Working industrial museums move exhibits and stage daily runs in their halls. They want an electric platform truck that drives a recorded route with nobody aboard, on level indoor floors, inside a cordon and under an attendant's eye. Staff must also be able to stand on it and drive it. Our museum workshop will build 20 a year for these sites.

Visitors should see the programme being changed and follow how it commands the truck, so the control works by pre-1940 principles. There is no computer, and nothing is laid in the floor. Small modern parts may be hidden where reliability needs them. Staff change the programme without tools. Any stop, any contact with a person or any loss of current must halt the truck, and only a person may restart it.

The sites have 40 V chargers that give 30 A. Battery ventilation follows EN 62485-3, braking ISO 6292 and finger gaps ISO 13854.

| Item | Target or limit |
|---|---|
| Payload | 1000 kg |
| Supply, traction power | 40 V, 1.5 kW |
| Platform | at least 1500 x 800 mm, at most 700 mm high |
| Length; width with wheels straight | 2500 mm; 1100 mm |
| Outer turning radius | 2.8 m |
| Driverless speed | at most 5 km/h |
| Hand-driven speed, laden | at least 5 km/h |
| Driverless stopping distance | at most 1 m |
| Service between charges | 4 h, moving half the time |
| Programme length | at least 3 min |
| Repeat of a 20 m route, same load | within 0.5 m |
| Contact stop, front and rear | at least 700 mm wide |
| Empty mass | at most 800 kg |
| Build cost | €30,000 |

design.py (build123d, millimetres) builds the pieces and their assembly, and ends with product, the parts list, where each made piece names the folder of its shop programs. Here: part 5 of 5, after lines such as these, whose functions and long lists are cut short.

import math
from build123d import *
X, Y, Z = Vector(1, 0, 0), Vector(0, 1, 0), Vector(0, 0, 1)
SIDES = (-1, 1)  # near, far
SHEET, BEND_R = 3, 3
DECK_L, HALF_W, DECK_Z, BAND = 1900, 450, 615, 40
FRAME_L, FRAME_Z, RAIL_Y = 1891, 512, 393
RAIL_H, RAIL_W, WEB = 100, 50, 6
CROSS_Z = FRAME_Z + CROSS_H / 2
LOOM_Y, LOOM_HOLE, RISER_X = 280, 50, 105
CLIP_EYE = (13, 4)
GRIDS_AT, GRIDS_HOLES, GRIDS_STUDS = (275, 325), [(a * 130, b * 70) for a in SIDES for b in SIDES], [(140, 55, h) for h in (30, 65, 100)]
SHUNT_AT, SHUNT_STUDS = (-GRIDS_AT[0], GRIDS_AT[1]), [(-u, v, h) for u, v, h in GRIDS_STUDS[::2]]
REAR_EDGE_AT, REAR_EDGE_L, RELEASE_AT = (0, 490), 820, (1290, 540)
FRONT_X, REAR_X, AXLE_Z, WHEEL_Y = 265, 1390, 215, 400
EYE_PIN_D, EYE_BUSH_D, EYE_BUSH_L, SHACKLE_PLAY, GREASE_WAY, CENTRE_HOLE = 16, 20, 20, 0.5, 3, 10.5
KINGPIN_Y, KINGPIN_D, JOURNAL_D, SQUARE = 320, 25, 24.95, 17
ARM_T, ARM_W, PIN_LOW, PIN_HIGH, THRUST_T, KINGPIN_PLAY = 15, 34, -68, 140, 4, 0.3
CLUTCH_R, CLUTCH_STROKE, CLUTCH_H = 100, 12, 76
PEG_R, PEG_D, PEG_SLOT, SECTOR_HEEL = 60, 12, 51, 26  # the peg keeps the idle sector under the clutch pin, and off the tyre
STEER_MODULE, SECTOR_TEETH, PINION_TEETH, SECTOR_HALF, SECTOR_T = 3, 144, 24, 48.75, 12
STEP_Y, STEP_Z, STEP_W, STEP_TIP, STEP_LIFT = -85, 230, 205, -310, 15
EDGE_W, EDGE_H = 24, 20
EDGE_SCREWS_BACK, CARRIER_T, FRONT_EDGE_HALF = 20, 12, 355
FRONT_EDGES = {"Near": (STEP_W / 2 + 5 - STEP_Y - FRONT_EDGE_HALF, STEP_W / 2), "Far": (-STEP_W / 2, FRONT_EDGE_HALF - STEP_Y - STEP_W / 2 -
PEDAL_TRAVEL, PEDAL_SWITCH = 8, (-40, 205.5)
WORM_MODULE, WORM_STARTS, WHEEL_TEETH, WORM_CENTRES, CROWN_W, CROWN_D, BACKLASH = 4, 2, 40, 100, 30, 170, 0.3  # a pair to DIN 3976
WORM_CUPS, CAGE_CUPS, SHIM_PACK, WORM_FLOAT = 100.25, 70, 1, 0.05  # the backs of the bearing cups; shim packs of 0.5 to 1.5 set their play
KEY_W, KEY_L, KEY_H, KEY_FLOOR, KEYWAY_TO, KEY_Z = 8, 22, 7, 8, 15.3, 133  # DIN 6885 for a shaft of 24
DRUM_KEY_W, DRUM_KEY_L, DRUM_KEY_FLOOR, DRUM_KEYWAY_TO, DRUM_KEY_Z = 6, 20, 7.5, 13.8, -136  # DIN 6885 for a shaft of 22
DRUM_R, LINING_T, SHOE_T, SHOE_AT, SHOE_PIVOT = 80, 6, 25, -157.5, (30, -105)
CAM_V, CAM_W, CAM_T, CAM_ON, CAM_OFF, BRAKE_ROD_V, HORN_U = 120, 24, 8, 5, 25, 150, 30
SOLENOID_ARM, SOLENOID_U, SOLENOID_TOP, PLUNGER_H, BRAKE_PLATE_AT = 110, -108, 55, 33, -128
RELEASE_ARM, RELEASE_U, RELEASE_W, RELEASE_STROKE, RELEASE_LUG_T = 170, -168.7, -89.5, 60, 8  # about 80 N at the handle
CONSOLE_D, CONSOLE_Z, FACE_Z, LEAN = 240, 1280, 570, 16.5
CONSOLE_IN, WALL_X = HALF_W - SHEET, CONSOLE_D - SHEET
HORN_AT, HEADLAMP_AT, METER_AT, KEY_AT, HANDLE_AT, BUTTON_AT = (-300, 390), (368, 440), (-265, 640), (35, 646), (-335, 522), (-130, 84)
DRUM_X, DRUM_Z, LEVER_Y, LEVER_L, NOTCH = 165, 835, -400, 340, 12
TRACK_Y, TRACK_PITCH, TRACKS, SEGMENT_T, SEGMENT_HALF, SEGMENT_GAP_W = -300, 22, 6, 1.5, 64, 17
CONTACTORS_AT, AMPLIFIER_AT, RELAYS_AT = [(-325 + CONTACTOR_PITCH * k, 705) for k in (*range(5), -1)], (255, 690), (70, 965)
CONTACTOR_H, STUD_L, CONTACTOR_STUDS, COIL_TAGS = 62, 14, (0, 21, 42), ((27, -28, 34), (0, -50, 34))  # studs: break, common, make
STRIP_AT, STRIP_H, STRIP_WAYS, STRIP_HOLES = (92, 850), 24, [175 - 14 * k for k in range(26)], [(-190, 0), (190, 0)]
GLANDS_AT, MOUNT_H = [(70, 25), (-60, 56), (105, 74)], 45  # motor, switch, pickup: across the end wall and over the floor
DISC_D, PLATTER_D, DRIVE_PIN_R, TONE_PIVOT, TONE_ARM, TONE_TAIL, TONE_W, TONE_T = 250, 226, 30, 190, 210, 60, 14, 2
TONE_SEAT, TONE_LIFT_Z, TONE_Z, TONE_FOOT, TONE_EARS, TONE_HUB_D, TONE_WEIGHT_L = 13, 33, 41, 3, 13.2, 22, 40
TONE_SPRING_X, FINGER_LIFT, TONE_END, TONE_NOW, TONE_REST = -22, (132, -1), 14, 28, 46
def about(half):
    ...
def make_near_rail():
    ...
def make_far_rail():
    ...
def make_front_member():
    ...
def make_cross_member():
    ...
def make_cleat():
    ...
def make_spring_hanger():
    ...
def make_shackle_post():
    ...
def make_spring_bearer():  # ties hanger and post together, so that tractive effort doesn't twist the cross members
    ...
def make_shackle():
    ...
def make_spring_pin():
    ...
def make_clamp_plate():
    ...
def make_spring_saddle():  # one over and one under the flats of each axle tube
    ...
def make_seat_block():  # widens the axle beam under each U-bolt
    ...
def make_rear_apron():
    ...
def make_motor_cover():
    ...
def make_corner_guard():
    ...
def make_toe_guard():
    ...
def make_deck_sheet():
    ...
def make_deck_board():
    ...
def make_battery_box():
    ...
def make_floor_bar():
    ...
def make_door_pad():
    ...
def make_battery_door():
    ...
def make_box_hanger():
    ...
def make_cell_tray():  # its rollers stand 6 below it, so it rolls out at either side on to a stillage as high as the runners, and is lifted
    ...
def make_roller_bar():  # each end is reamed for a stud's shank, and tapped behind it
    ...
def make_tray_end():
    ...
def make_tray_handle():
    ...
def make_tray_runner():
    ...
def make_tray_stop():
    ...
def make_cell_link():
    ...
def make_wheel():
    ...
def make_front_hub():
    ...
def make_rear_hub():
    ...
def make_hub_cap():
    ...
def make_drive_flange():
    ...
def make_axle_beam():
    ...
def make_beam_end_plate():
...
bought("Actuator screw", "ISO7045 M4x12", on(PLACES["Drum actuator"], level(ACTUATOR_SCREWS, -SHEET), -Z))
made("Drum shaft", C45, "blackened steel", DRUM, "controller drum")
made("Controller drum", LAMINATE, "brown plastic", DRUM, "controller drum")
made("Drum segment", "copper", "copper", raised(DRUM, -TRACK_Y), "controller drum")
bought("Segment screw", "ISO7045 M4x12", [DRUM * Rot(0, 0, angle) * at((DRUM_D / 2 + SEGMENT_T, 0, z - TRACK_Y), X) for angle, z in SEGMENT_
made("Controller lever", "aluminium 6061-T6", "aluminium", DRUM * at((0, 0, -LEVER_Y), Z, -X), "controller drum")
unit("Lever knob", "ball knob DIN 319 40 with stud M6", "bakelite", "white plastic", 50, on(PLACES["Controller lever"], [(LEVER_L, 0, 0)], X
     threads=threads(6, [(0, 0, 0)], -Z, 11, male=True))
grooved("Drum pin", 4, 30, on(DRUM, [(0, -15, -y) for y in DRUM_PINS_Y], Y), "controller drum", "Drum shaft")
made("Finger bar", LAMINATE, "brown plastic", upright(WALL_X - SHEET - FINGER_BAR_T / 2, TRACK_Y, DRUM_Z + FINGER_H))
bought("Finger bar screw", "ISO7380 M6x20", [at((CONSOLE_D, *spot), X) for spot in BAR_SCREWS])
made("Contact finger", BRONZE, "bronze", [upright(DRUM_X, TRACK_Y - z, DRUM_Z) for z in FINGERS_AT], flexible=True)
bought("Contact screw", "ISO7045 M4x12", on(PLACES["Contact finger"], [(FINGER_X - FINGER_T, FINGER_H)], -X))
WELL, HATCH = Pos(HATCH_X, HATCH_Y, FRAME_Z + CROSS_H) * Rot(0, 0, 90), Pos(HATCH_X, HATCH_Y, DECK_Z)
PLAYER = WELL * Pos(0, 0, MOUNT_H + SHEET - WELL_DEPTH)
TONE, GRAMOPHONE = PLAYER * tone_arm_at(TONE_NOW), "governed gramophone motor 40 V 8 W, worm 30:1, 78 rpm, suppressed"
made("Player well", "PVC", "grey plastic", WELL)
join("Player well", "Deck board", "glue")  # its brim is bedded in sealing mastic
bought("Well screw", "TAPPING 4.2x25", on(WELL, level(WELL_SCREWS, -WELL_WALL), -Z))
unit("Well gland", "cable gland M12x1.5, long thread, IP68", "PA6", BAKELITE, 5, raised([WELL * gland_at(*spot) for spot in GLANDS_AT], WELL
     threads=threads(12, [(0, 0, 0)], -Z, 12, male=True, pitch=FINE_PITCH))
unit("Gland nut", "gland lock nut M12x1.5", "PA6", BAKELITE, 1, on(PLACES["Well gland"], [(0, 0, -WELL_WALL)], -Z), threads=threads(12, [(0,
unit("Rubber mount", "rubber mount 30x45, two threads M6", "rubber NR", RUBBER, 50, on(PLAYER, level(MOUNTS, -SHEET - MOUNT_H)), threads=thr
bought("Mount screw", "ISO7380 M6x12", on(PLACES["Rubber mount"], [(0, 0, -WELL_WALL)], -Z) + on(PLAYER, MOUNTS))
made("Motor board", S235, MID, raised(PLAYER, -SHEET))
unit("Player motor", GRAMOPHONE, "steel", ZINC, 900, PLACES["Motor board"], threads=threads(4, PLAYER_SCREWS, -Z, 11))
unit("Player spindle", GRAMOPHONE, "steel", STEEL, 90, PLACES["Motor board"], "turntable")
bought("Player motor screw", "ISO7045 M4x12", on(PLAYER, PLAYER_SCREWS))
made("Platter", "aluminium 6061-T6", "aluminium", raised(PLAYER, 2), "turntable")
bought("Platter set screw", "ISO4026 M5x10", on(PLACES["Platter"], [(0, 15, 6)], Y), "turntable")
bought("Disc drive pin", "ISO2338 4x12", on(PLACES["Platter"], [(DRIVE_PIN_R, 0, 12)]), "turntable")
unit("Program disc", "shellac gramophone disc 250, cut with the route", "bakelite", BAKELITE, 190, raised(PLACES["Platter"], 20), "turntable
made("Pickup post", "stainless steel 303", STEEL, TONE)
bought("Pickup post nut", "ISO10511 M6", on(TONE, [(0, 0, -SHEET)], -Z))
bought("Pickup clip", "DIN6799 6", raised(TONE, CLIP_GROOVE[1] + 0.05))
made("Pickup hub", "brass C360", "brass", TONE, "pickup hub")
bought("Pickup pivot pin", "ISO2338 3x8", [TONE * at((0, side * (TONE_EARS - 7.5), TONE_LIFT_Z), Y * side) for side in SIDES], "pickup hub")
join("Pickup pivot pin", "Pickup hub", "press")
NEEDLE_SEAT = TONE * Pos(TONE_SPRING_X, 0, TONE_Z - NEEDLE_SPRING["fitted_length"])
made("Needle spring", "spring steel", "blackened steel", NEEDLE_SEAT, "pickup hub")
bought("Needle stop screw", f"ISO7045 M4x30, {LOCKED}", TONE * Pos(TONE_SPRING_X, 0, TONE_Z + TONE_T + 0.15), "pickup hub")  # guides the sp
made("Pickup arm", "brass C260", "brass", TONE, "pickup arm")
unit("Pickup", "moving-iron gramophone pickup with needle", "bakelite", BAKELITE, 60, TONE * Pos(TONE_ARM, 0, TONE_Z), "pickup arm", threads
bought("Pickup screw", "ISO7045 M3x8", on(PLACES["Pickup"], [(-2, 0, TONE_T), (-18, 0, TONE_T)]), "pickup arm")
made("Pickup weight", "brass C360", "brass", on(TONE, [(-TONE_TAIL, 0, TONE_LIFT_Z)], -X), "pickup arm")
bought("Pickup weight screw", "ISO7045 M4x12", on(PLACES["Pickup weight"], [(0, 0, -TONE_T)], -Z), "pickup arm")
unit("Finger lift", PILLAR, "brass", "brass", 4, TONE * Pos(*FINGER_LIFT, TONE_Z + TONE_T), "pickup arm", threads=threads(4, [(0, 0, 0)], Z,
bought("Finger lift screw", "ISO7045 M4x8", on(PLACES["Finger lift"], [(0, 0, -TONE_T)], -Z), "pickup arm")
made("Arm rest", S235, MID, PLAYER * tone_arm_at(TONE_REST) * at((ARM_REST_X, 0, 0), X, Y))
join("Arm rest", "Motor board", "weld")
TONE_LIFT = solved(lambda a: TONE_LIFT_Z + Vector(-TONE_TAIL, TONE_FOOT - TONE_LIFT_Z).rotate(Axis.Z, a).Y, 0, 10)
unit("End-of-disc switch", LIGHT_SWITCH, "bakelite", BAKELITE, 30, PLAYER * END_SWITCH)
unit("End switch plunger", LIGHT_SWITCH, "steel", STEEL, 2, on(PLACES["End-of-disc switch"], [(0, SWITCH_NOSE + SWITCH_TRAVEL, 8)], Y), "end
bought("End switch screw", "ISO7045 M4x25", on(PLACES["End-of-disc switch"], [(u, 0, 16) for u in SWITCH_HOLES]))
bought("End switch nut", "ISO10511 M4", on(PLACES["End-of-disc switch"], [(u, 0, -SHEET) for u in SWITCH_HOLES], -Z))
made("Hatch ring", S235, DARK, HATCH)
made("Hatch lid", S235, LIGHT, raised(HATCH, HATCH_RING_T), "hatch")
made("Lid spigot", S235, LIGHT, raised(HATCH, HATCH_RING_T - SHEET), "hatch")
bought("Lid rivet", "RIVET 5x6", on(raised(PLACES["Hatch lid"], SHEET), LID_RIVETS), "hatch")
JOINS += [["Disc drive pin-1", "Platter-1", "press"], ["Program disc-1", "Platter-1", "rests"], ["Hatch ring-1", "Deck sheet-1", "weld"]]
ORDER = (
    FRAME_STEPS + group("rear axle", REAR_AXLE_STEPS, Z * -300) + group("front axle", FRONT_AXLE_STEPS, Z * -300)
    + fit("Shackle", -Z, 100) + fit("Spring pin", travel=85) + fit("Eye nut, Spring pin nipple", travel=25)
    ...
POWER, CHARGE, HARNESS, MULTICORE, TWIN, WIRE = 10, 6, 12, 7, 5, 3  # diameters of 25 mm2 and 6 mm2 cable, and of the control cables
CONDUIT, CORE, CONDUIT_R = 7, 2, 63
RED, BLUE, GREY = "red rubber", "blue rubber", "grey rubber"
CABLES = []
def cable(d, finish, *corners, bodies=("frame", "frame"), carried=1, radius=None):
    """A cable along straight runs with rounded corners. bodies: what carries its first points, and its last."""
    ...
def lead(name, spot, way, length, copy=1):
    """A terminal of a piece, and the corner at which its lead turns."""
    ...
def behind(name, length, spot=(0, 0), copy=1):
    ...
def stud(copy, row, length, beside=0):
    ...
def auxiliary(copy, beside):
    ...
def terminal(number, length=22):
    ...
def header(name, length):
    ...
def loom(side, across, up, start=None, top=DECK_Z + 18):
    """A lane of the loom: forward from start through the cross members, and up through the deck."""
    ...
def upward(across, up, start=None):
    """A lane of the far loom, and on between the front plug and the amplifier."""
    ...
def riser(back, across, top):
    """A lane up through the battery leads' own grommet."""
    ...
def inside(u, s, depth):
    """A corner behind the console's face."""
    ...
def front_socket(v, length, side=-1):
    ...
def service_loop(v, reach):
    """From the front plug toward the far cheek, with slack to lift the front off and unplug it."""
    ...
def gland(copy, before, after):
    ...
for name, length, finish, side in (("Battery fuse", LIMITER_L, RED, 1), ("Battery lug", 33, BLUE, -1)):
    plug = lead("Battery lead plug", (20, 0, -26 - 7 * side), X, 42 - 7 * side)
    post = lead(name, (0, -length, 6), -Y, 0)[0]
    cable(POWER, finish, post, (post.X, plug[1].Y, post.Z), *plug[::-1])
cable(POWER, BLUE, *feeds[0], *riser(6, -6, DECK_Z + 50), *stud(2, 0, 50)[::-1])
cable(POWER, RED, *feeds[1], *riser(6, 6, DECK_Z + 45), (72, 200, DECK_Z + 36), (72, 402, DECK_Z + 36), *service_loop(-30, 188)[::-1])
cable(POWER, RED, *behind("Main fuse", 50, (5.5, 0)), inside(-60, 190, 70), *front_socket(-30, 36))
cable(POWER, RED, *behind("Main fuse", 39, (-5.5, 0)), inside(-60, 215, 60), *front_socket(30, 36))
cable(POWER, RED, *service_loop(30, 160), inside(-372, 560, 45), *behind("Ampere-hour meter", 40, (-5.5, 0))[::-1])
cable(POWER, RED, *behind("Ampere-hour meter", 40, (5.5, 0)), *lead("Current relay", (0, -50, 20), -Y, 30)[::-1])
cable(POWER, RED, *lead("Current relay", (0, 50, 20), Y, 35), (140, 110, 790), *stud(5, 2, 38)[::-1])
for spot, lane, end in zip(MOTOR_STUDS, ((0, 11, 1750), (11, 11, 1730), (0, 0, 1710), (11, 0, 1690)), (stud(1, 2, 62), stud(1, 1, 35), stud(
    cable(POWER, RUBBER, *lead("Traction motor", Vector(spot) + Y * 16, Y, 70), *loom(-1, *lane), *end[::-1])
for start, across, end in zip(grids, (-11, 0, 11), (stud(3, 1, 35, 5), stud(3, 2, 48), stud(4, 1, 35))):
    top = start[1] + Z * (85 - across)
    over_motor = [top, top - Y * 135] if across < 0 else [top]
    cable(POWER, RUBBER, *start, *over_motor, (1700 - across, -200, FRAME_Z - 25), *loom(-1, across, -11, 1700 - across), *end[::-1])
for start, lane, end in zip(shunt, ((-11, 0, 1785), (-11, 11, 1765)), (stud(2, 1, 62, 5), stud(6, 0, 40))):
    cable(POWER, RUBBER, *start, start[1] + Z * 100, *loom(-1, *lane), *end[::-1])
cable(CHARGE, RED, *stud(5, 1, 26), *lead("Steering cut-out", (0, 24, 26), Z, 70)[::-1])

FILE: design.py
cable(CHARGE, RED, *lead("Steering cut-out", (0, -24, 26), Z, 52), *lead("Steering contactors", (-16, 18, 52), Z, 26)[::-1])
cable(CHARGE, BLUE, *stud(2, 0, 28, -3), (125, 60, 700), (135, 130, 810), (140, 340, 840), *lead("Steering contactors", (16, 18, 52), Z, 32)[::-1])
# The motor's cable runs forward below the sector and rises ahead of its teeth; that bend gives with the axle
outlet = lead("Steering gearmotor", (-73.5, 3, 45), Y, 36)
cable(POWER, GREY, *outlet, outlet[1] - X * 80, (RISER_X + 25, 130, CROSS_Z - 20), *loom(1, -16.5, 0, top=DECK_Z + 70), (135, 300, 800),
      *lead("Steering contactors", (-16, -10, 52), Z, 36)[::-1])

# Charging
for side, finish, end in ((1, RED, [(RISER_X, 40, DECK_Z + 30), *lead("Charging fuse", (0, 28, 22), Z, 80)[::-1]]), (-1, BLUE, stud(1, 0, 80, -3)[::-1])):
    socket = behind("Charging socket", 26, (-4 * side, 0))
    cable(CHARGE, finish, *socket, socket[1] + Z * 110, (RISER_X - 8, 4 * side - 250, FRAME_Z - 10), *riser(-8, 4 * side, DECK_Z + 30), *end)
cable(CHARGE, RED, *lead("Charging fuse", (0, -28, 22), Z, 74), *stud(5, 2, 20, 3)[::-1])
# The socket's break contact lies before the run relay's coil, so that the truck can't start while it is plugged in
interlock = behind("Charging socket", 26, (0, -6))
cable(TWIN, GREY, *interlock, interlock[1] + Y * 36, interlock[1] + (0, 36, 115), (80, -255, FRAME_Z - 15), (80, -140, CROSS_Z + 15), *upward(-10, 15)[:-1],
      *lead("Run relay", (-20, -24, 7), -X, 25)[::-1])

# Controls on the console's front
cable(WIRE, RED, *behind("Main fuse", 18, (0, 9)), *behind("Control fuse", 18, (0, -3), 3)[::-1])
for copy in (3, 2):
    cable(WIRE, RED, *behind("Control fuse", 18, (0, 3), copy), *behind("Control fuse", 18, (0, -3), copy - 1)[::-1])
for copy, v in ((1, 12), (2, 6), (3, -18)):
    cable(WIRE, RED, *behind("Control fuse", 18, (-3.5, 0), copy), *front_socket(v, 20))
cable(WIRE, RED, *behind("Dropping resistor", 18, (2, 0)), *behind("Dropping resistor", 18, (2, 0), 2)[::-1])
for copy, v in ((1, 46), (2, 41)):
    cable(WIRE, RED, *behind("Dropping resistor", 15, (-2, 0), copy), *front_socket(v, 20))
cable(MULTICORE, GREY, *behind("Mode selector", 24), *front_socket(-4, 30))
cable(TWIN, GREY, *behind("Stop button", 40), *front_socket(-44, 28))
cable(TWIN, GREY, *behind("Horn", 32), *front_socket(44, 28, 1))
cable(HARNESS, GREY, *service_loop(0, 205), *lead("Terminal strip", (-STRIP_HOLES[1][0] - 8, 0, 10), -X, 125)[::-1])

# Controls in the console
cable(WIRE, BLUE, *stud(1, 0, 12), *((WALL_X - 88, y, DECK_Z + 50) for y in (CONTACTORS_AT[0][0], 50)), *terminal(10)[::-1])
cable(MULTICORE, GREY, *behind("Key switch", 24), inside(KEY_AT[0] + 30, 500, 38), *terminal(6, 30)[::-1])
cable(TWIN, GREY, *behind("Headlamp", 44), (175, -150, 930), *terminal(2)[::-1])
cable(MULTICORE, GREY, *lead("Run relay", (-20, 0, 7), -X, 30), (195, 215, 872), *terminal(20, 34)[::-1])
cable(TWIN, GREY, *auxiliary(1, -8), *auxiliary(2, 8)[::-1])
cable(TWIN, GREY, *auxiliary(2, -8), auxiliary(4, 8)[1], terminal(4)[1] - Z * 45, *terminal(4)[::-1])
FINGER_LEADS = [lead("Contact screw", (0, 0, PAN_HEAD[4][1]), Z, 78, copy) for copy in range(1, TRACKS + 1)]
COIL_FEEDS = [lead("Contactor", COIL_TAGS[0], X, 14, copy) for copy in range(1, 6)]
for finger, coil in zip((5, 4, 1), COIL_FEEDS):
    under = Z * (DRUM_Z - 52)
    cable(WIRE, RED, *FINGER_LEADS[finger], *(Vector(p.X, p.Y) + under for p in (FINGER_LEADS[finger][1], coil[1])), *coil[::-1])
for finger, over, way in ((3, 105, 1), (4, 110, 3)):
    start = lead("Contact screw", (0, 0, PAN_HEAD[4][1]), Z, 14, finger)
    cable(WIRE, RED, *start, (WALL_X - 50, start[1].Y, DRUM_Z + over), (WALL_X - 40, -120, DRUM_Z + over), *terminal(way, 12)[::-1])
third, lockout = FINGER_LEADS[0], auxiliary(6, -22)
cable(WIRE, RED, *third, (third[1].X, third[1].Y, lockout[1].Z), *lockout[::-1])
cable(WIRE, RED, *auxiliary(6, -12), *auxiliary(4, 14)[::-1])
cable(WIRE, RED, *auxiliary(4, 20), Vector(COIL_FEEDS[3][1].X, COIL_FEEDS[3][1].Y, lockout[1].Z), *COIL_FEEDS[3][::-1])
cable(TWIN, GREY, *auxiliary(4, -12), terminal(7)[1] - Z * 45, *terminal(7)[::-1])
cable(WIRE, RED, *lead("Contactor", Vector(COIL_TAGS[0]) + (-2, 0, 3.5), Z, 40, 6), (WALL_X - 78, -20, 677), (WALL_X - 95, -20, 790), *terminal(8)[::-1])
cable(MULTICORE, GREY, *lead("Current relay", (0, 20, 48), Z, 24), *terminal(21, 40)[::-1])
stops = [behind("Side stop button", 22, (0, 1.5 * side), copy) for copy, side in ((1, 0), (2, 1), (2, -1))]
cable(TWIN, GREY, *stops[0], *((WALL_X - 12, y, 1090) for y in about(300)), *stops[1][::-1])
cable(TWIN, GREY, *stops[2], (175, 325, 1000), *terminal(22, 36)[::-1])
cable(TWIN, GREY, *lead("Steering cut-out", (12, -24, 14), X, 30), (185, 230, 820), *terminal(26)[::-1])
cable(WIRE, RED, *COIL_FEEDS[4], *terminal(5, 12)[::-1])
for copy in range(1, 7):
    onward = lead("Contactor", Vector(COIL_TAGS[1]) + X * 1.5, -Y, 14, copy % 6 + 1) if copy != 5 else [*terminal(11, 12), (WALL_X - 34, 60, DECK_Z + 26)]
    cable(WIRE, BLUE, *lead("Contactor", Vector(COIL_TAGS[1]) - X * 1.5, -Y, 14, copy), *onward[::-1])
cable(TWIN, GREY, *header("supply", 41), *terminal(12, 62)[::-1])
cable(TWIN, GREY, *lead("Valve amplifier", (125, 0, 40), X, 30), *terminal(13)[::-1])
cable(TWIN, GREY, *lead("Valve amplifier", (90, 90, 20), Y, 30), (180, 198, 826), *header("tone", 19)[::-1])
cable(MULTICORE, GREY, *header("controller", 54), (172, -76, 928), *lead("Drum actuator", (0, -38, 45), -Y, 36)[::-1])

# Controls under the deck
cable(MULTICORE, GREY, *lead("Steering gearmotor", (-108, 3, 45), Y, 26), (RISER_X + 9, 110, CROSS_Z - 9), *upward(-9, -9), *header("steering", 25)[::-1])
clutch = lead("Clutch solenoid", (0, 0, CLUTCH_H), Z, 24)
cable(TWIN, GREY, *clutch, (FRONT_X, KINGPIN_Y, clutch[1].Z), *upward(9, -9, 200), *terminal(14)[::-1], bodies=(KNUCKLES[1], "frame"), carried=4)
cable(TWIN, GREY, *behind("Marker lamp", 75), (70, -240, CROSS_Z + 9), (70, -140, CROSS_Z + 9), *upward(-9, 9), *terminal(15)[::-1])
switch = lead("Pedal switch", (0, -12, 8), -Y, 20)
low, high = (place.position for place in on(PLACES["Cable clamp"], [(CLIP_EYE[0], 0, CLIP_EYE[1])]))
cable(TWIN, GREY, *switch, (30, low.Y, switch[1].Z), (30, low.Y, STEP_Z + 20), low - Z * 90, high + Z * 22, (62, low.Y, FRAME_Z - 10), (62, -200, CROSS_Z), *upward(-9, 0), *terminal(16)[::-1])
cable(TWIN, GREY, *lead("Player motor", (0, 40, -20), Y, GLANDS_AT[0][0] - 40), *gland(1, 30, 65), *upward(0, -9, 560), *terminal(17)[::-1])
cable(TWIN, GREY, *lead("End-of-disc switch", (0, -12, 8), -Y, 41), *gland(2, 16, 63), *upward(0, 0, 700), *terminal(18)[::-1])
solenoid = lead("Brake solenoid", (0, 35, 2 * PLUNGER_H), Z, 30)
cable(TWIN, GREY, *solenoid, solenoid[1] + Z * 110, *upward(9, 0, 1290), *terminal(19)[::-1])
cable(TWIN, GREY, *lead("Starting resistor", (-130, 85, 100), Y, 50), *upward(9, 9, 1700), *terminal(9)[::-1])
cable(TWIN, GREY, *lead("Shunt resistor", (-130, 85, 10), Y, 55), *lead("Starting resistor", (130, 85, 10), Y, 55)[::-1])

cable(TWIN, GREY, *lead("Traction motor", (40, 90, 215), -Z, 30), (1740, 120, CROSS_Z - 30), *upward(16, 0, 1680), *terminal(23)[::-1])
cable(TWIN, GREY, *behind("Rear edge carrier", 30), (1830, 120, FRAME_Z - 15), *upward(0, 16, 1720), *terminal(24)[::-1])
cable(TWIN, GREY, *lead("Release guide", (-10, 0, -60), -X, 25), *upward(0, -16, 1215), *terminal(25)[::-1])
edges = [lead(f"{side} edge carrier", (-55, 8, CARRIER_T / 2), Y, 170) for side in FRONT_EDGES]
side_entry, rear_entry = lead("Pedal switch", (0, 4, 16), Z, 22), lead("Pedal switch", (16, 9, 8), X, 64)
cable(TWIN, GREY, *edges[0], *side_entry[::-1], bodies=(PLATES[0], "frame"), carried=2)
cable(TWIN, GREY, *edges[1], *((x, edges[1][1].Y, rear_entry[1].Z) for x in (PEDAL_SWITCH[0], rear_entry[1].X)), *rear_entry[::-1], bodies=(PLATES[1], "frame"), carried=2)
beside = [(TONE * Pos(x, -TONE_W / 2 - WIRE / 2, TONE_Z + z)).position for x, z in ((TONE_ARM - 23, -2), (TONE_ARM - 26, -2), (TONE_ARM - 34, 1), (45, 1))]
cable(WIRE, RUBBER, *beside, *gland(3, 130, 62), *loom(1, 0, 9, 540, AMPLIFIER_AT[1]), (WALL_X - 95, LOOM_Y, AMPLIFIER_AT[1]), bodies=("pickup arm", "frame"), carried=7)

# Conduit and core of the brake's hand release
sleeve = lead("Release sleeve", (0, 0, -12 - RELEASE_STROKE), -Z, 65)
conduit = [*sleeve, sleeve[1] - X * 135, (1165, -120, 380), (1180, 100, 440), *lead("Release guide", (0, 0, -12 - RELEASE_STROKE), -Z, 110)[::-1]]
cable(CONDUIT, RUBBER, *conduit, radius=CONDUIT_R)
cable(CORE, STEEL, lead("Release rod", (0, 0, -6), Z, 0)[0], *conduit[1:-1], lead("Release handle", (0, 0, -6 - RELEASE_STROKE), Z, 0)[0], bodies=("release rod", "brake release"), radius=CONDUIT_R)


# ---- Joints ----

def joint(name, parent, place, kind="hinge", moves=None, **more):
    return {"name": name, "type": kind, "on": parent, "moves": moves or name, "at": list(place.position), "axis": list(Plane(place).z_dir), **more}

JOINTS = [
    joint("traction", "frame", AXLE, moves="differential"),
    joint("worm", "frame", WORM_LINE),
    *[joint(name, "frame", at(hub.position, -Y)) for name, hub in zip(REAR_WHEELS, REAR_HUBS)],
    joint("steering", "frame", FAR_PIN, moves=KNUCKLES[1], range=STEER_RANGE),
    joint("near kingpin", "frame", NEAR_PIN, moves=KNUCKLES[0]),
    *[joint(name, knuckle, hub * at((0, 0, 0), Z * -side)) for side, name, knuckle, hub in zip(SIDES, FRONT_WHEELS, KNUCKLES, FRONT_HUBS)],
    joint("steering pinion", "frame", SERVO),
    joint("clutch", KNUCKLES[1], PLACES["Clutch pin"][0], "slide", range=[0, CLUTCH_STROKE]),
    joint("track rod", KNUCKLES[1], at(BALLS[1])),
    joint("drag link", KNUCKLES[0], at(BALLS[2]), "ball"),
    joint("steering shaft", "frame", SHAFT),
    joint("tiller rod", "steering shaft", at(BALLS[4], Y)),
    joint("tiller", "frame", TILLER),
    joint("brake cam", "frame", CAM * Pos(0, 0, BRAKE_PLATE_AT)),
    joint("brake", "frame", PLACES["Brake plunger"][0] * at((0, 0, PLUNGER_H), Y), "slide", "brake plunger", range=[0, 2 * (CAM_V - PLUNGER_PIN_V)]),
    *[joint(name, "frame", shoe * Pos(*SHOE_PIVOT), range=[0, lift]) for name, shoe, lift in zip(SHOE_BODIES, SHOES, SHOE_LIFT)],
    joint("brake release", "frame", PLACES["Release handle"][0], "slide", range=[0, RELEASE_STROKE], holds_by=["Release guide-1", "Release handle-1"]),
    joint("release rod", "frame", at(RELEASE_END.position, -Z), "slide", range=[0, RELEASE_STROKE]),
    joint("brake pedal", "frame", at(PLACES["Brake pedal"][0].position, Y), range=[-PEDAL_TRAVEL, 0]),
    joint("footplate", "frame", at(PLACES["Footplate"][0].position, Y), range=[0, STEP_LIFT]),
    joint("controller", "frame", DRUM * Pos(0, 0, -TRACK_Y), moves="controller drum", range=[0, 6 * NOTCH]),
    joint("turntable", "frame", at(PLAYER.position, -Z)),
    joint("pickup arm", "frame", at(TONE.position, -Z), moves="pickup hub", range=[TONE_NOW - TONE_REST, TONE_NOW - TONE_END], after={"pickup lift": TONE_LIFT}, holds_by="load"),  # the groove leads it
    joint("pickup lift", "pickup hub", TONE * at((0, 0, TONE_LIFT_Z), -Y), moves="pickup arm", range=[0, TONE_LIFT]),
    joint("pedal switch", "frame", PLACES["Pedal switch plunger"][0], "slide", range=[-SWITCH_TRAVEL, 0]),
    joint("end switch", "frame", PLACES["End switch plunger"][0], "slide", range=[-SWITCH_TRAVEL, 0]),
    joint("hatch", "frame", HATCH, "slide", range=[0, 200], loose=True),
]


def copies(name, piece):
    return [place * piece for place in PLACES[name]]


if __name__ == "__main__":
    assembly = Compound(children=[
        *copies("Near rail", make_near_rail()),  # Near rail
        *copies("Far rail", make_far_rail()),  # Far rail
        *copies("Front member", make_front_member()),  # Front member
        *copies("Cross member", make_cross_member()),  # Cross member
        *copies("Cleat", make_cleat()),  # Cleat
        *copies("Rail rivet", standard("RIVET 10x12")),  # Rail rivet
        *copies("Member rivet", standard("RIVET 10x12")),  # Member rivet
        *copies("Rear apron", make_rear_apron()),  # Rear apron
        *copies("Apron rivet", standard("RIVET 10x15")),  # Apron rivet
        *copies("Corner guard", make_corner_guard()),  # Corner guard
        *copies("Frame grommet", grommet(LOOM_HOLE, WEB)),  # Frame grommet
        *copies("Deck board", make_deck_board()),  # Deck board
        *copies("Deck sheet", make_deck_sheet()),  # Deck sheet
        *copies("Deck screw", standard("ISO7380 M6x10")),  # Deck screw
        *copies("Deck board screw", standard("ISO7380 M6x35")),  # Deck board screw
        *copies("Deck grommet", grommet(LOOM_HOLE, SHEET)),  # Deck grommet
        *copies("Toe guard", make_toe_guard()),  # Toe guard
        *copies("Toe guard screw", standard("ISO7380 M6x12")),  # Toe guard screw
        *copies("Cable clamp", cable_clip()),  # Cable clamp
        *copies("Cable clamp screw", standard("ISO7380 M6x20")),  # Cable clamp screw
        *copies("Cable clamp nut", standard("ISO10511 M6")),  # Cable clamp nut
        *copies("Marker lamp", fitting("Marker lamp")),  # Marker lamp
        *copies("Charging socket", fitting("Charging socket")),  # Charging socket
        *copies("Guard fitting screw", standard("ISO7045 M4x12")),  # Guard fitting screw
        *copies("Marker lens", lens(66, 18)),  # Marker lens
        *copies("Starting resistor", grid_resistor(15, GRIDS_STUDS)),  # Starting resistor
        *copies("Shunt resistor", grid_resistor(21, SHUNT_STUDS)),  # Shunt resistor
        *copies("Resistor screw", standard("ISO7380 M6x12")),  # Resistor screw
        *copies("Motor cover", make_motor_cover()),  # Motor cover
        *copies("Motor cover screw", standard("ISO7380 M6x12")),  # Motor cover screw
        *copies("Motor cover nut", weld_nut()),  # Motor cover nut
        *copies("Rear edge carrier", fitting("Rear edge carrier")),  # Rear edge carrier
        *copies("Rear edge screw", standard("ISO7045 M4x12")),  # Rear edge screw
        *copies("Rear safety edge", safety_edge(REAR_EDGE_L)),  # Rear safety edge
        *copies("Spring hanger", make_spring_hanger()),  # Spring hanger
        *copies("Shackle post", make_shackle_post()),  # Shackle post
        *copies("Spring bearer", make_spring_bearer()),  # Spring bearer
        *copies("Leaf spring", leaf_spring()),  # Leaf spring
        *copies("Shackle", make_shackle()),  # Shackle
        *copies("Spring pin", make_spring_pin()),  # Spring pin
        *copies("Spring pin nipple", grease_nipple()),  # Spring pin nipple
        *copies("Shackle bush", ring(EYE_PIN_D, EYE_BUSH_D, EYE_BUSH_L)),  # Shackle bush
        *copies("Eye nut", standard("ISO10511 M12")),  # Eye nut
        *copies("U-bolt", u_bolt()),  # U-bolt
        *copies("Clamp plate", make_clamp_plate()),  # Clamp plate
        *copies("Spring saddle", make_spring_saddle()),  # Spring saddle
        *copies("U-bolt nut", standard("ISO10511 M10")),  # U-bolt nut
        *copies("Battery box", make_battery_box()),  # Battery box
        *copies("Box hanger", make_box_hanger()),  # Box hanger
        *copies("Floor bar", make_floor_bar()),  # Floor bar
        *copies("Door pad", make_door_pad()),  # Door pad
        *copies("Tray runner", make_tray_runner()),  # Tray runner
        *copies("Box bolt", standard("ISO4017 M10x30")),  # Box bolt
        *copies("Box nut", standard("ISO10511 M10")),  # Box nut
        *copies("Battery door", make_battery_door()),  # Battery door
        *copies("Door screw", standard("ISO7380 M6x12")),  # Door screw
        *copies("Cell tray", make_cell_tray()),  # Cell tray
        *copies("Tray end", make_tray_end()),  # Tray end
        *copies("Tray handle", make_tray_handle()),  # Tray handle
        *copies("Roller bar", make_roller_bar()),  # Roller bar
        *copies("Tray roller", track_roller()),  # Tray roller
        *copies("Tray stop", make_tray_stop()),  # Tray stop
        *copies("Tray screw", standard("ISO4017 M8x35")),  # Tray screw
        *copies("Battery cell", cell()),  # Battery cell
        *copies("Cell link", make_cell_link()),  # Cell link
        *copies("Battery fuse", cable_limiter()),  # Battery fuse
        *copies("Battery lug", cable_lug()),  # Battery lug
        *copies("Post screw", standard("ISO4017 M8x16")),  # Post screw
        *copies("Link cover", link_cover()),  # Link cover
        *copies("Post cover", post_cover()),  # Post cover
        *copies("Battery plug", fitting("Battery plug")),  # Battery plug
        *copies("Battery lead plug", battery_lead_plug()),  # Battery lead plug
        *copies("Plug screw", standard("ISO7045 M4x12")),  # Plug screw
        *copies("Axle beam", make_axle_beam()),  # Axle beam
        *copies("Kingpin lug", make_kingpin_lug()),  # Kingpin lug
        *copies("Beam end plate", make_beam_end_plate()),  # Beam end plate
        *copies("Seat block", make_seat_block()),  # Seat block
        *copies("Bush", make_kingpin_bush()),  # Bush
        *copies("Kingpin nipple", grease_nipple()),  # Kingpin nipple
        *copies("Lock stop nut", standard("ISO4035 M10")),  # Lock stop nut
        *copies("Lock stop screw", standard("ISO4762 M10x20")),  # Lock stop screw
        *copies("Knuckle", make_knuckle()),  # Knuckle
        *copies("Kingpin", make_kingpin()),  # Kingpin
        *copies("Kingpin thrust bearing", ring(KINGPIN_D, 42, THRUST_T)),  # Kingpin thrust bearing
        *copies("Kingpin shim", ring(KINGPIN_D, 36, THRUST_T - KINGPIN_PLAY)),  # Kingpin shim
        *copies("Cotter pin", grooved_pin(10, 60)),  # Cotter pin
        *copies("Track arm", make_track_arm()),  # Track arm
        *copies("Drag arm", make_drag_arm()),  # Drag arm
        *copies("Clutch arm", make_clutch_arm()),  # Clutch arm
        *copies("Clutch peg", grooved_pin(PEG_D, 26)),  # Clutch peg
        *copies("Kingpin washer", standard("ISO7089 M16")),  # Kingpin washer
        *copies("Kingpin nut", standard("ISO10511 M16")),  # Kingpin nut
        *copies("Steering sector", make_steering_sector()),  # Steering sector
        *copies("Sector sleeve", make_sector_sleeve()),  # Sector sleeve
        *copies("Clutch solenoid", clutch_solenoid()),  # Clutch solenoid
        *copies("Clutch pin", clutch_pin()),  # Clutch pin
        *copies("Servo plate", make_servo_plate()),  # Servo plate
        *copies("Steering gearmotor", steering_gearmotor()),  # Steering gearmotor
        *copies("Steering gearmotor shaft", steering_gearmotor_shaft()),  # Steering gearmotor shaft
        *copies("Gearmotor screw", standard("ISO4017 M8x20")),  # Gearmotor screw
        *copies("Steering pinion", make_steering_pinion()),  # Steering pinion
        *copies("Pinion pin", grooved_pin(6, 35)),  # Pinion pin
        *copies("Footplate hanger", make_footplate_hanger()),  # Footplate hanger
        *copies("Shaft bracket", make_shaft_bracket()),  # Shaft bracket
        *copies("Hanger screw", standard("ISO4017 M10x25")),  # Hanger screw
        *copies("Shaft bush", make_shaft_bush()),  # Shaft bush
        *copies("Steering shaft", make_steering_shaft()),  # Steering shaft
        *copies("Shaft sleeve", make_shaft_sleeve()),  # Shaft sleeve
        *copies("Drop arm", make_drop_arm()),  # Drop arm
        *copies("Tiller crank", make_tiller_crank()),  # Tiller crank
        *copies("Shaft pin", grooved_pin(8, 50)),  # Shaft pin
        *copies("Hub bolt", fitted_bolt()),  # Hub bolt
        *copies("Hub nut", standard("ISO10511 M8")),  # Hub nut
        *copies("Tiller collar", make_tiller_collar()),  # Tiller collar
        *copies("Tiller pivot", make_tiller_pivot()),  # Tiller pivot
        *copies("Tiller nut", standard("ISO10511 M16")),  # Tiller nut
        *copies("Tiller boss", make_tiller_boss()),  # Tiller boss
        *copies("Tiller bush", make_bush()),  # Tiller bush
        *copies("Tiller", make_tiller()),  # Tiller
        *copies("Tiller stud", make_tiller_stud()),  # Tiller stud
        *copies("Tiller grip", tiller_grip()),  # Tiller grip
        *copies("Track rod", make_track_rod()),  # Track rod
        *copies("Drag link", make_drag_link()),  # Drag link
        *copies("Tiller rod", make_tiller_rod()),  # Tiller rod
        *copies("Link spacer", make_link_spacer()),  # Link spacer
        *copies("Crank spacer", make_crank_spacer()),  # Crank spacer
        *copies("Link end", rod_end(12)),  # Link end
        *copies("Link end ball", rod_end_ball(12)),  # Link end ball
        *copies("Link lock nut", standard("ISO4035 M12")),  # Link lock nut
        *copies("Link end screw", standard("ISO4762 M12x35")),  # Link end screw
        *copies("Rod end", rod_end(8)),  # Rod end
        *copies("Rod end ball", rod_end_ball(8)),  # Rod end ball
        *copies("Rod lock nut", standard("ISO4035 M8")),  # Rod lock nut
        *copies("Rod end screw", standard("ISO4762 M8x30")),  # Rod end screw
        *copies("Brake pedal", make_brake_pedal()),  # Brake pedal
        *copies("Footplate", make_footplate()),  # Footplate
        *copies("Footplate bead", make_footplate_bead()),  # Footplate bead
        *copies("Near edge carrier", fitting("Near edge carrier")),  # Near edge carrier
        *copies("Near edge screw", standard("ISO7045 M4x12")),  # Near edge screw
        *copies("Near safety edge", safety_edge(FRONT_EDGES["Near"][1] - FRONT_EDGES["Near"][0])),  # Near safety edge
        *copies("Far edge carrier", fitting("Far edge carrier")),  # Far edge carrier
        *copies("Far edge screw", standard("ISO7045 M4x12")),  # Far edge screw
        *copies("Far safety edge", safety_edge(FRONT_EDGES["Far"][1] - FRONT_EDGES["Far"][0])),  # Far safety edge
        *copies("Pedal spring", make_pedal_spring()),  # Pedal spring
        *copies("Footplate rod", make_footplate_rod()),  # Footplate rod
        *copies("Hinge set screw", standard("ISO4026 M8x10")),  # Hinge set screw
        *copies("Pedal switch", limit_switch()),  # Pedal switch
        *copies("Pedal switch plunger", switch_plunger()),  # Pedal switch plunger
        *copies("Pedal switch screw", standard("ISO7045 M4x25")),  # Pedal switch screw
        *copies("Worm housing", make_worm_housing()),  # Worm housing
        *copies("Breather plug", oil_plug()),  # Breather plug
        *copies("Drain plug", oil_plug()),  # Drain plug
        *copies("Trumpet gasket", make_trumpet_gasket()),  # Trumpet gasket
        *copies("Cover gasket", make_cover_gasket()),  # Cover gasket
        *copies("Axle trumpet", make_axle_trumpet()),  # Axle trumpet
        *copies("Trumpet screw", standard("ISO4017 M8x30")),  # Trumpet screw
        *copies("Axle tube", make_axle_tube()),  # Axle tube
        *copies("Worm", make_worm()),  # Worm
        *copies("Worm bearing cone", taper_roller("30205", "cone")),  # Worm bearing cone
        *copies("Worm bearing cup", taper_roller("30205", "cup")),  # Worm bearing cup
        *copies("Worm shim", ring(45, 51.9, SHIM_PACK)),  # Worm shim
        *copies("Worm key", parallel_key(KEY_W, KEY_H, KEY_L)),  # Worm key
        *copies("Drum key", parallel_key(DRUM_KEY_W, DRUM_KEY_W, DRUM_KEY_L)),  # Drum key
        *copies("Worm cover", make_worm_cover()),  # Worm cover
        *copies("Motor lantern", make_motor_lantern()),  # Motor lantern
        *copies("Worm seal", ring(25, 40, 7)),  # Worm seal
        *copies("Lantern screw", standard("ISO4762 M8x30")),  # Lantern screw
        *copies("Motor coupling", coupling_sleeve()),  # Motor coupling
        *copies("Coupling hub", coupling_hub()),  # Coupling hub
        *copies("Coupling set screw", standard("ISO4026 M5x6")),  # Coupling set screw
        *copies("Traction motor", traction_motor()),  # Traction motor
        *copies("Traction armature", traction_armature()),  # Traction armature
        *copies("Motor screw", standard("ISO4017 M10x30")),  # Motor screw
        *copies("Worm wheel", worm_wheel()),  # Worm wheel
        *copies("Differential cage", differential_cage()),  # Differential cage
        *copies("Differential side gear", differential_side_gear()),  # Differential side gear
        *copies("Worm wheel screw", standard("ISO4762 M8x40")),  # Worm wheel screw
        *copies("Cage bearing cone", taper_roller("32009", "cone")),  # Cage bearing cone
        *copies("Cage bearing cup", taper_roller("32009", "cup")),  # Cage bearing cup
        *copies("Cage shim", ring(68, 74.9, SHIM_PACK)),  # Cage shim
        *copies("Half shaft", make_half_shaft()),  # Half shaft
        *copies("Front hub", make_front_hub()),  # Front hub
        *copies("Rear hub", make_rear_hub()),  # Rear hub
        *copies("Front inner bearing cone", taper_roller("30207", "cone")),  # Front inner bearing cone
        *copies("Front inner bearing cup", taper_roller("30207", "cup")),  # Front inner bearing cup
        *copies("Front outer bearing cone", taper_roller("30205", "cone")),  # Front outer bearing cone
        *copies("Front outer bearing cup", taper_roller("30205", "cup")),  # Front outer bearing cup
        *copies("Rear inner bearing cone", taper_roller("32009", "cone")),  # Rear inner bearing cone
        *copies("Rear inner bearing cup", taper_roller("32009", "cup")),  # Rear inner bearing cup
        *copies("Rear outer bearing cone", taper_roller("32008", "cone")),  # Rear outer bearing cone
        *copies("Rear outer bearing cup", taper_roller("32008", "cup")),  # Rear outer bearing cup
        *copies("Front hub seal", ring(45, 72, 8)),  # Front hub seal
        *copies("Rear hub seal", ring(55, 75, 8)),  # Rear hub seal
        *copies("Spindle washer", make_spindle_washer()),  # Spindle washer
        *copies("Spindle nut", castle_nut()),  # Spindle nut
        *copies("Split pin", split_pin()),  # Split pin
        *copies("Axle nut", axle_nut()),  # Axle nut
        *copies("Hub cap", make_hub_cap()),  # Hub cap
        *copies("Drive flange", make_drive_flange()),  # Drive flange
        *copies("Hub cap screw", standard("ISO4762 M6x30")),  # Hub cap screw
        *copies("Drive flange screw", standard("ISO4762 M6x30")),  # Drive flange screw
        *copies("Half shaft set screw", standard("ISO4026 M6x20")),  # Half shaft set screw
        *copies("Core plug", core_plug()),  # Core plug
        *copies("Wheel", make_wheel()),  # Wheel
        *copies("Tyre band", tyre_band()),  # Tyre band
        *copies("Tyre", tyre()),  # Tyre
        *copies("Wheel bolt", standard("ISO4017 M14x30")),  # Wheel bolt
        *copies("Brake plate", make_brake_plate()),  # Brake plate
        *copies("Brake plate screw", standard("ISO4017 M8x35")),  # Brake plate screw
        *copies("Brake drum", make_brake_drum()),  # Brake drum
        *copies("Drum washer", ring(8.4, 32, 4)),  # Drum washer
        *copies("Drum lock washer", ring(8.1, 14.8, 2)),  # Drum lock washer
        *copies("Drum screw", standard("ISO4017 M8x20")),  # Drum screw
        *copies("Near brake shoe", make_near_brake_shoe()),  # Near brake shoe
        *copies("Far brake shoe", make_far_brake_shoe()),  # Far brake shoe
        *copies("Brake tappet", standard("ISO4026 M8x35")),  # Brake tappet
        *copies("Tappet lock nut", standard("ISO4035 M8")),  # Tappet lock nut
        *copies("Brake lining", brake_lining()),  # Brake lining
        *copies("Shoe post", make_shoe_post()),  # Shoe post
        *copies("Shoe washer", standard("ISO7089 M10")),  # Shoe washer
        *copies("Shoe screw", standard("ISO4017 M10x55")),  # Shoe screw
        *copies("Brake tie bolt", standard("ISO4017 M8x140")),  # Brake tie bolt
        *copies("Brake spring", make_brake_spring()),  # Brake spring
        *copies("Spring guide", make_spring_guide()),  # Spring guide
        *copies("Brake adjusting nut", standard("ISO10511 M8")),  # Brake adjusting nut
        *copies("Cam bush", make_bush()),  # Cam bush
        *copies("Brake cam", make_brake_cam()),  # Brake cam
        *copies("Brake lever", make_brake_lever()),  # Brake lever
        *copies("Cam washer", standard("ISO7089 M16")),  # Cam washer
        *copies("Cam nut", standard("ISO10511 M16")),  # Cam nut
        *copies("Brake solenoid", brake_solenoid()),  # Brake solenoid
        *copies("Brake plunger", brake_plunger()),  # Brake plunger
        *copies("Solenoid screw", standard("ISO7380 M6x20")),  # Solenoid screw
        *copies("Plunger spring", make_plunger_spring()),  # Plunger spring
        *copies("Release lug", make_release_lug()),  # Release lug
        *copies("Release pin", grooved_pin(8, 26)),  # Release pin
        *copies("Release sleeve", release_sleeve()),  # Release sleeve
        *copies("Release rod", release_rod()),  # Release rod
        *copies("Release nut", standard("ISO4035 M12")),  # Release nut
        *copies("Release guide", fitting("Release guide")),  # Release guide
        *copies("Release screw", standard("ISO7045 M4x16")),  # Release screw
        *copies("Release handle", release_handle()),  # Release handle
        *copies("Console shell", make_console_shell()),  # Console shell
        *copies("Tiller cheek", make_tiller_cheek()),  # Tiller cheek
        *copies("Tiller pad", make_tiller_pad()),  # Tiller pad
        *copies("Pad bolt", standard("ISO4017 M12x30")),  # Pad bolt
        *copies("Pad nut", standard("ISO10511 M12")),  # Pad nut
        *copies("Foot angle", make_foot_angle()),  # Foot angle
        *copies("Face angle", make_face_angle()),  # Face angle
        *copies("Console screw", standard("ISO4017 M8x25")),  # Console screw
        *copies("Console nut", standard("ISO10511 M8")),  # Console nut
        *copies("Console front", make_console_front()),  # Console front
        *copies("Console hood", make_console_hood()),  # Console hood
        *copies("Face screw", standard("ISO7380 M6x12")),  # Face screw
        *copies("Face nut", weld_nut()),  # Face nut
        *copies("Window frame", make_window_frame()),  # Window frame
        *copies("Lever strip", make_lever_strip()),  # Lever strip
        *copies("Strip rivet", standard("RIVET 5x6")),  # Strip rivet
        *copies("Apparatus panel", make_apparatus_panel()),  # Apparatus panel
        *copies("Panel spacer", make_panel_spacer()),  # Panel spacer
        *copies("Panel screw", standard("ISO7380 M6x45")),  # Panel screw
        *copies("Panel washer", standard("ISO7089 M6")),  # Panel washer
        *copies("Panel nut", standard("ISO10511 M6")),  # Panel nut
        *copies("Knee rail", make_knee_rail()),  # Knee rail
        *copies("Knee rail post", make_panel_spacer()),  # Knee rail post
        *copies("Knee rail screw", standard("ISO7380 M6x35")),  # Knee rail screw
        *copies("Horn", fitting("Horn")),  # Horn
        *copies("Stop button", fitting("Stop button")),  # Stop button
        *copies("Front fitting screw", standard("ISO7045 M4x12")),  # Front fitting screw
        *copies("Headlamp", fitting("Headlamp")),  # Headlamp
        *copies("Ampere-hour meter", fitting("Ampere-hour meter")),  # Ampere-hour meter
        *copies("Key switch", fitting("Key switch")),  # Key switch
        *copies("Hood handle", fitting("Hood handle")),  # Hood handle
        *copies("Hood fitting screw", standard("ISO7045 M4x12")),  # Hood fitting screw
        *copies("Dropping resistor", fitting("Dropping resistor")),  # Dropping resistor
        *copies("Control fuse", fitting("Control fuse")),  # Control fuse
        *copies("Mode selector", fitting("Mode selector")),  # Mode selector
        *copies("Main fuse", fitting("Main fuse")),  # Main fuse
        *copies("Panel fitting screw", standard("ISO7045 M4x16")),  # Panel fitting screw
        *copies("Front socket", fitting("Front socket")),  # Front socket
        *copies("Front plug", front_plug()),  # Front plug
        *copies("Front socket screw", standard("ISO7045 M4x16")),  # Front socket screw
        *copies("Run relay", fitting("Run relay")),  # Run relay
        *copies("Charging fuse", fitting("Charging fuse")),  # Charging fuse
        *copies("Wall fitting screw", standard("ISO7045 M4x12")),  # Wall fitting screw
        *copies("Current relay", fitting("Current relay")),  # Current relay
        *copies("Steering contactors", fitting("Steering contactors")),  # Steering contactors
        *copies("Steering cut-out", fitting("Steering cut-out")),  # Steering cut-out
        *copies("Side stop button", fitting("Stop button")),  # Side stop button
        *copies("Side stop screw", standard("ISO7045 M4x12")),  # Side stop screw
        *copies("Headlamp lens", lens(96, 28)),  # Headlamp lens
        *copies("Meter dial", meter_dial()),  # Meter dial
        *copies("Contactor", contactor()),  # Contactor
        *copies("Bus bar", make_bus_bar()),  # Bus bar
        *copies("Stud nut", standard("ISO4032 M8")),  # Stud nut
        *copies("Terminal strip", terminal_strip()),  # Terminal strip
        *copies("Valve amplifier", valve_amplifier()),  # Valve amplifier
        *copies("Wall screw", standard("ISO7380 M6x12")),  # Wall screw
        *copies("Relay board", make_relay_board()),  # Relay board
        *copies("Board pillar", board_pillar()),  # Board pillar
        *copies("Pillar screw", standard("ISO7045 M4x8")),  # Pillar screw
        *copies("Board screw", standard("ISO7045 M4x8")),  # Board screw
        *copies("Controller frame", make_controller_frame()),  # Controller frame
        *copies("Controller nut", weld_nut()),  # Controller nut
        *copies("Drum bush", make_drum_bush()),  # Drum bush
        *copies("Drum bush screw", standard("ISO7045 M4x12")),  # Drum bush screw
        *copies("Drum bush nut", standard("ISO10511 M4")),  # Drum bush nut
        *copies("Drum actuator", drum_actuator()),  # Drum actuator
        *copies("Drum actuator rotor", drum_actuator_rotor()),  # Drum actuator rotor
        *copies("Actuator screw", standard("ISO7045 M4x12")),  # Actuator screw
        *copies("Drum shaft", make_drum_shaft()),  # Drum shaft
        *copies("Controller drum", make_controller_drum()),  # Controller drum
        *copies("Drum segment", make_drum_segment()),  # Drum segment
        *copies("Segment screw", standard("ISO7045 M4x12")),  # Segment screw
        *copies("Controller lever", make_controller_lever()),  # Controller lever
        *copies("Lever knob", lever_knob()),  # Lever knob
        *copies("Drum pin", grooved_pin(4, 30)),  # Drum pin
        *copies("Finger bar", make_finger_bar()),  # Finger bar
        *copies("Finger bar screw", standard("ISO7380 M6x20")),  # Finger bar screw
        *copies("Contact finger", make_contact_finger()),  # Contact finger
        *copies("Contact screw", standard("ISO7045 M4x12")),  # Contact screw
        *copies("Player well", make_player_well()),  # Player well
        *copies("Well screw", standard("TAPPING 4.2x25")),  # Well screw
        *copies("Well gland", cable_gland()),  # Well gland
        *copies("Gland nut", gland_nut()),  # Gland nut
        *copies("Rubber mount", rubber_mount()),  # Rubber mount
        *copies("Mount screw", standard("ISO7380 M6x12")),  # Mount screw
        *copies("Motor board", make_motor_board()),  # Motor board
        *copies("Player motor", player_motor()),  # Player motor
        *copies("Player spindle", player_spindle()),  # Player spindle
        *copies("Player motor screw", standard("ISO7045 M4x12")),  # Player motor screw
        *copies("Platter", make_platter()),  # Platter
        *copies("Platter set screw", standard("ISO4026 M5x10")),  # Platter set screw
        *copies("Disc drive pin", standard("ISO2338 4x12")),  # Disc drive pin
        *copies("Program disc", program_disc()),  # Program disc
        *copies("Pickup post", make_pickup_post()),  # Pickup post
        *copies("Pickup post nut", standard("ISO10511 M6")),  # Pickup post nut
        *copies("Pickup clip", standard("DIN6799 6")),  # Pickup clip
        *copies("Pickup hub", make_pickup_hub()),  # Pickup hub
        *copies("Pickup pivot pin", standard("ISO2338 3x8")),  # Pickup pivot pin
        *copies("Needle spring", make_needle_spring()),  # Needle spring
        *copies("Needle stop screw", standard("ISO7045 M4x30")),  # Needle stop screw
        *copies("Pickup arm", make_pickup_arm()),  # Pickup arm
        *copies("Pickup", pickup()),  # Pickup
        *copies("Pickup screw", standard("ISO7045 M3x8")),  # Pickup screw
        *copies("Pickup weight", make_pickup_weight()),  # Pickup weight
        *copies("Pickup weight screw", standard("ISO7045 M4x12")),  # Pickup weight screw
        *copies("Finger lift", board_pillar()),  # Finger lift
        *copies("Finger lift screw", standard("ISO7045 M4x8")),  # Finger lift screw
        *copies("Arm rest", make_arm_rest()),  # Arm rest
        *copies("End-of-disc switch", limit_switch()),  # End-of-disc switch
        *copies("End switch plunger", switch_plunger()),  # End switch plunger
        *copies("End switch screw", standard("ISO7045 M4x25")),  # End switch screw
        *copies("End switch nut", standard("ISO10511 M4")),  # End switch nut
        *copies("Hatch ring", make_hatch_ring()),  # Hatch ring
        *copies("Hatch lid", make_hatch_lid()),  # Hatch lid
        *copies("Lid spigot", make_lid_spigot()),  # Lid spigot
        *copies("Lid rivet", standard("RIVET 5x6")),  # Lid rivet
    ])

    product = {
        "name": "Driverless electric platform truck, programmed by a gramophone disc",
        "yearly": 20,
        "pieces": PIECES,
        "bodies": BODIES,
        "joins": JOINS,
        "joints": JOINTS,
        "loops": [
            {"between": ["track rod", KNUCKLES[0]], "at": BALLS[0], "axis": Z},
            {"between": ["drag link", "steering shaft"], "at": BALLS[3], "axis": Y, "type": "ball"},
            {"between": ["tiller rod", "tiller"], "at": BALLS[5], "axis": Y},
            {"between": ["brake cam", "brake plunger"], "at": (WORM_LINE * Pos(SOLENOID_U, PLUNGER_PIN_V, -100)).position, "axis": X, "type": "slot",
             "along": Plane(PLACES["Brake lever"][0]).x_dir}],
        "couples": [
            {"follows": "worm", "drive": "traction", "ratio": WHEEL_TEETH / WORM_STARTS, "between": ["Worm-1", "Worm wheel-1"]},
            *[{"follows": name, "drive": "traction", "ratio": 1, "between": [f"Differential side gear-{k}", "Differential cage-1"], "unit": True} for k, name in enumerate(REAR_WHEELS, 1)],
            {"follows": "release rod", "drive": "brake release", "ratio": 1, "cable": True},
            {"follows": "steering pinion", "drive": "steering", "ratio": -SECTOR_TEETH / PINION_TEETH, "between": ["Steering pinion-1", "Steering sector-1"]}],
        "followers": [
            *[{"joint": name, "between": [f"Brake tappet-{k}", "Brake cam-1"], "toward": 1} for k, name in enumerate(SHOE_BODIES, 1)],
            {"joint": "pedal switch", "between": ["Pedal switch plunger-1", "Brake pedal-1"], "toward": 1},
            {"joint": "end switch", "between": ["End switch plunger-1", "Pickup arm-1"], "toward": 1}],
        "springs": [
            {"copy": "Brake spring-1", "from": [SHOE_BODIES[1], SPRING_FOOT.position], "to": [SHOE_BODIES[0], PLACES["Spring guide"][0].position]},
            {"copy": "Plunger spring-1", "from": ["frame", PLUNGER_SEAT.position], "to": ["brake plunger", (PLUNGER_SEAT * Pos(0, 0, PLUNGER_SPRING["fitted_length"])).position]},
            {"copy": "Pedal spring-1", "from": ["frame", PEDAL_SPRING_TIPS[0]], "to": ["brake pedal", PEDAL_SPRING_TIPS[1]]},
            {"copy": "Needle spring-1", "from": ["pickup hub", NEEDLE_SEAT.position], "to": ["pickup arm", (TONE * Pos(TONE_SPRING_X, 0, TONE_Z)).position]}],
        "bends": [[f"Contact finger-{k}", "Drum segment-1"] for k in range(1, TRACKS + 1)],
        "stops": [
            *[{"joint": name, "at": angle, "between": [f"{name.capitalize()}-1", stop]} for k, name, ends in zip((1, 2), PLATES, ((-PEDAL_TRAVEL, 0), (0, STEP_LIFT)))
              for angle, stop in zip(ends, ("Footplate rod-1", f"Footplate hanger-{k}"))],
            {"joint": "pickup lift", "at": 0, "between": ["Pickup-1", "Program disc-1"]},
            {"joint": "pickup lift", "at": TONE_LIFT, "between": ["Pickup arm-1", "Motor board-1"]},
            {"joint": "pickup arm", "at": TONE_NOW - TONE_REST, "between": ["Pickup arm-1", "Arm rest-1"]},
            {"joint": "pickup arm", "at": TONE_NOW - TONE_END, "between": ["Pickup arm-1", "End-of-disc switch-1"]}],
        "drives": [
            {"joint": "traction", "by": ["Traction motor-1", "Traction armature-1"], "rated": 160, "peak": 480, "speed": 435, "brake": True},  # 9.9 N m x 20 x 0.81
            {"joint": "steering", "by": ["Steering gearmotor-1", "Steering gearmotor shaft-1"], "rated": 200, "peak": 300, "speed": 20},  # 40 N m x 6, less losses
            {"joint": "clutch", "by": ["Clutch solenoid-1", "Clutch pin-1"], "rated": 30, "peak": 30, "speed": 120},
            {"joint": "brake", "by": ["Brake solenoid-1", "Brake plunger-1"], "rated": 120, "peak": 180, "speed": 130},
            {"joint": "controller", "by": ["Drum actuator-1", "Drum actuator rotor-1"], "rated": 3, "peak": 4, "speed": 24},
            {"joint": "turntable", "by": ["Player motor-1", "Player spindle-1"], "rated": 0.1, "peak": 0.3, "speed": 468}],
        "rolls": {"along": [-1, 0, 0], "wheels": [[name, f"Tyre-{k}"] for k, name in enumerate(FRONT_WHEELS + REAR_WHEELS, 1)], "driven_by": REAR_WHEELS[0]},
        "tools": [{"on": "Deck sheet-1", "at": [(CONSOLE_D + DECK_L) / 2, 0, DECK_Z], "payload_kg": 1000}],
        "carries": [{"on": ["Deck sheet-1"], "newtons": 9810}, {"on": ["Brake pedal-1", "Footplate-1"], "newtons": 900}],

        # Supply: twenty cells, 40 V 180 Ah, through a fuse of 200 A on the plus post and the battery plug; both poles are insulated from the frame, and rise through a grommet of their own.
        # Charging, 30 A in 6 mm2: socket, charging fuse 40 A, and on from the main contactor's live stud through the ampere-hour meter, which so runs back.
        # Traction rail, 40 V, 48 A rated and 140 A peak, in 25 mm2: main fuse 150 A, ampere-hour meter, current relay, main contactor, the two halves of the starting resistor that
        #   contactors 3 and 4 short, series field, and the armature between the forward and reverse contactors; nine leads through the near grommets.
        #   A standing motor takes 73 A on the first step and 114 A on the second. The current relay holds the third step off until the current is under 55 A,
        #   after which contactor 4 holds itself by its auxiliary contact; over 140 A it opens the stop chain.
        #   The break contact of contactor 6 lays the shunt resistor across the armature, and its auxiliary contact bars the third step; only "hand" feeds its coil.
        #   So on "disc" the truck walks: 1.0 and 1.25 m/s empty, 0.75 and 1.05 m/s laden, on 41 to 56 A.
        # Steering rail, 40 V, 5 A rated and 20 A at a start, from behind the main contactor: steering cut-out, the two steering contactors, and a cable of five cores to the gearmotor's fields and cam switches.
        # A short lead on the panel feeds the three control fuses from the main fuse. All that is on the console's front passes the front plug; the controls meet on the terminal strip.
        # Stop chain, 40 V 0.05 A, fuse 1: key switch, the three stop buttons, the three safety edges, the motor's thermostat, both resistors' thermal cut-outs, current relay, steering cut-out,
        #   the hand release's contact and the selector; then on "hand" the pedal switch's make contact and the clutch's contact for "out", on "disc" the pedal switch's break contact,
        #   the end-of-disc switch and the clutch's contact for "in"; then the charging socket's break contact and the run relay's coil. The front edges loop through the pedal switch's cable.
        #   The key's start position pulls the relay in through the drum's neutral finger, and its first contact holds it, so that nothing starts by itself or with the lever held over.
        # Run rail, 40 V 8.5 A at most, from behind the stop buttons through the run relay's second contact: main contactor's coil, the drum's feed finger, brake solenoid,
        #   on "disc" the player motor and relay board, and on "hand" contactor 6 and the cam switch that centres the idle sector. So every stop cuts all drives, halts the disc and drops the brake.
        #   The other four fingers feed the coils of contactors 1 to 4. The solenoid lies behind the auxiliary contacts of contactors 1 and 2, so that neutral brakes.
        # Relay board, 3.3 A at most: forward or reverse, and faster, step the drum actuator (1.5 A). Left or right, and full lock, feed a steering contactor's coil (0.1 A) through the gearmotor's
        #   cam switches; the break contacts of left and right, in series, feed the cam switch that runs it back to straight ahead. No two opposed feeds are ever live together.
        # Disc rail, 40 V 2.6 A, fuse 2, the key's second pole and the selector: clutch solenoid, and the amplifier with its heaters behind the dropping resistors; a screened lead brings the pickup's signal.
        # Lighting rail, 40 V 1.3 A, fuse 3 and the key's third pole: headlamp, marker lamp, and the horn behind the selector's push contact.
        "cables": CABLES,
        "order": ORDER,
        "show": [
            {"move": {"hatch": 200, "pickup lift": TONE_LIFT, "clutch": CLUTCH_STROKE}, "seconds": 0.4},
            {"move": {"pickup arm": -4}, "seconds": 0.2},
            {"move": {"hatch": 0, "pickup lift": 0, "clutch": 0, "turntable": 470}, "seconds": 1},
            {"move": {"turntable": 1400, "pickup arm": 0, "steering": -FAR_ANGLE, "traction": 120}, "seconds": 2},
            {"move": {"turntable": 2100, "pickup arm": 4, "traction": 330}, "seconds": 1.5},
            {"move": {"turntable": 3040, "pickup arm": 9, "steering": STEER_RANGE[0], "traction": 420, "controller": 2 * NOTCH}, "seconds": 2},
            {"move": {"turntable": 3500, "pickup arm": TONE_NOW - TONE_END, "controller": 3 * NOTCH, "brake": 38}, "seconds": 1}],
        "spec": {"grams": 800000, "volts": 40, "watts": 1500, "run_hours": 4, "size": [DECK_L - STEP_TIP + EDGE_H, None, CONSOLE_Z]},
    }
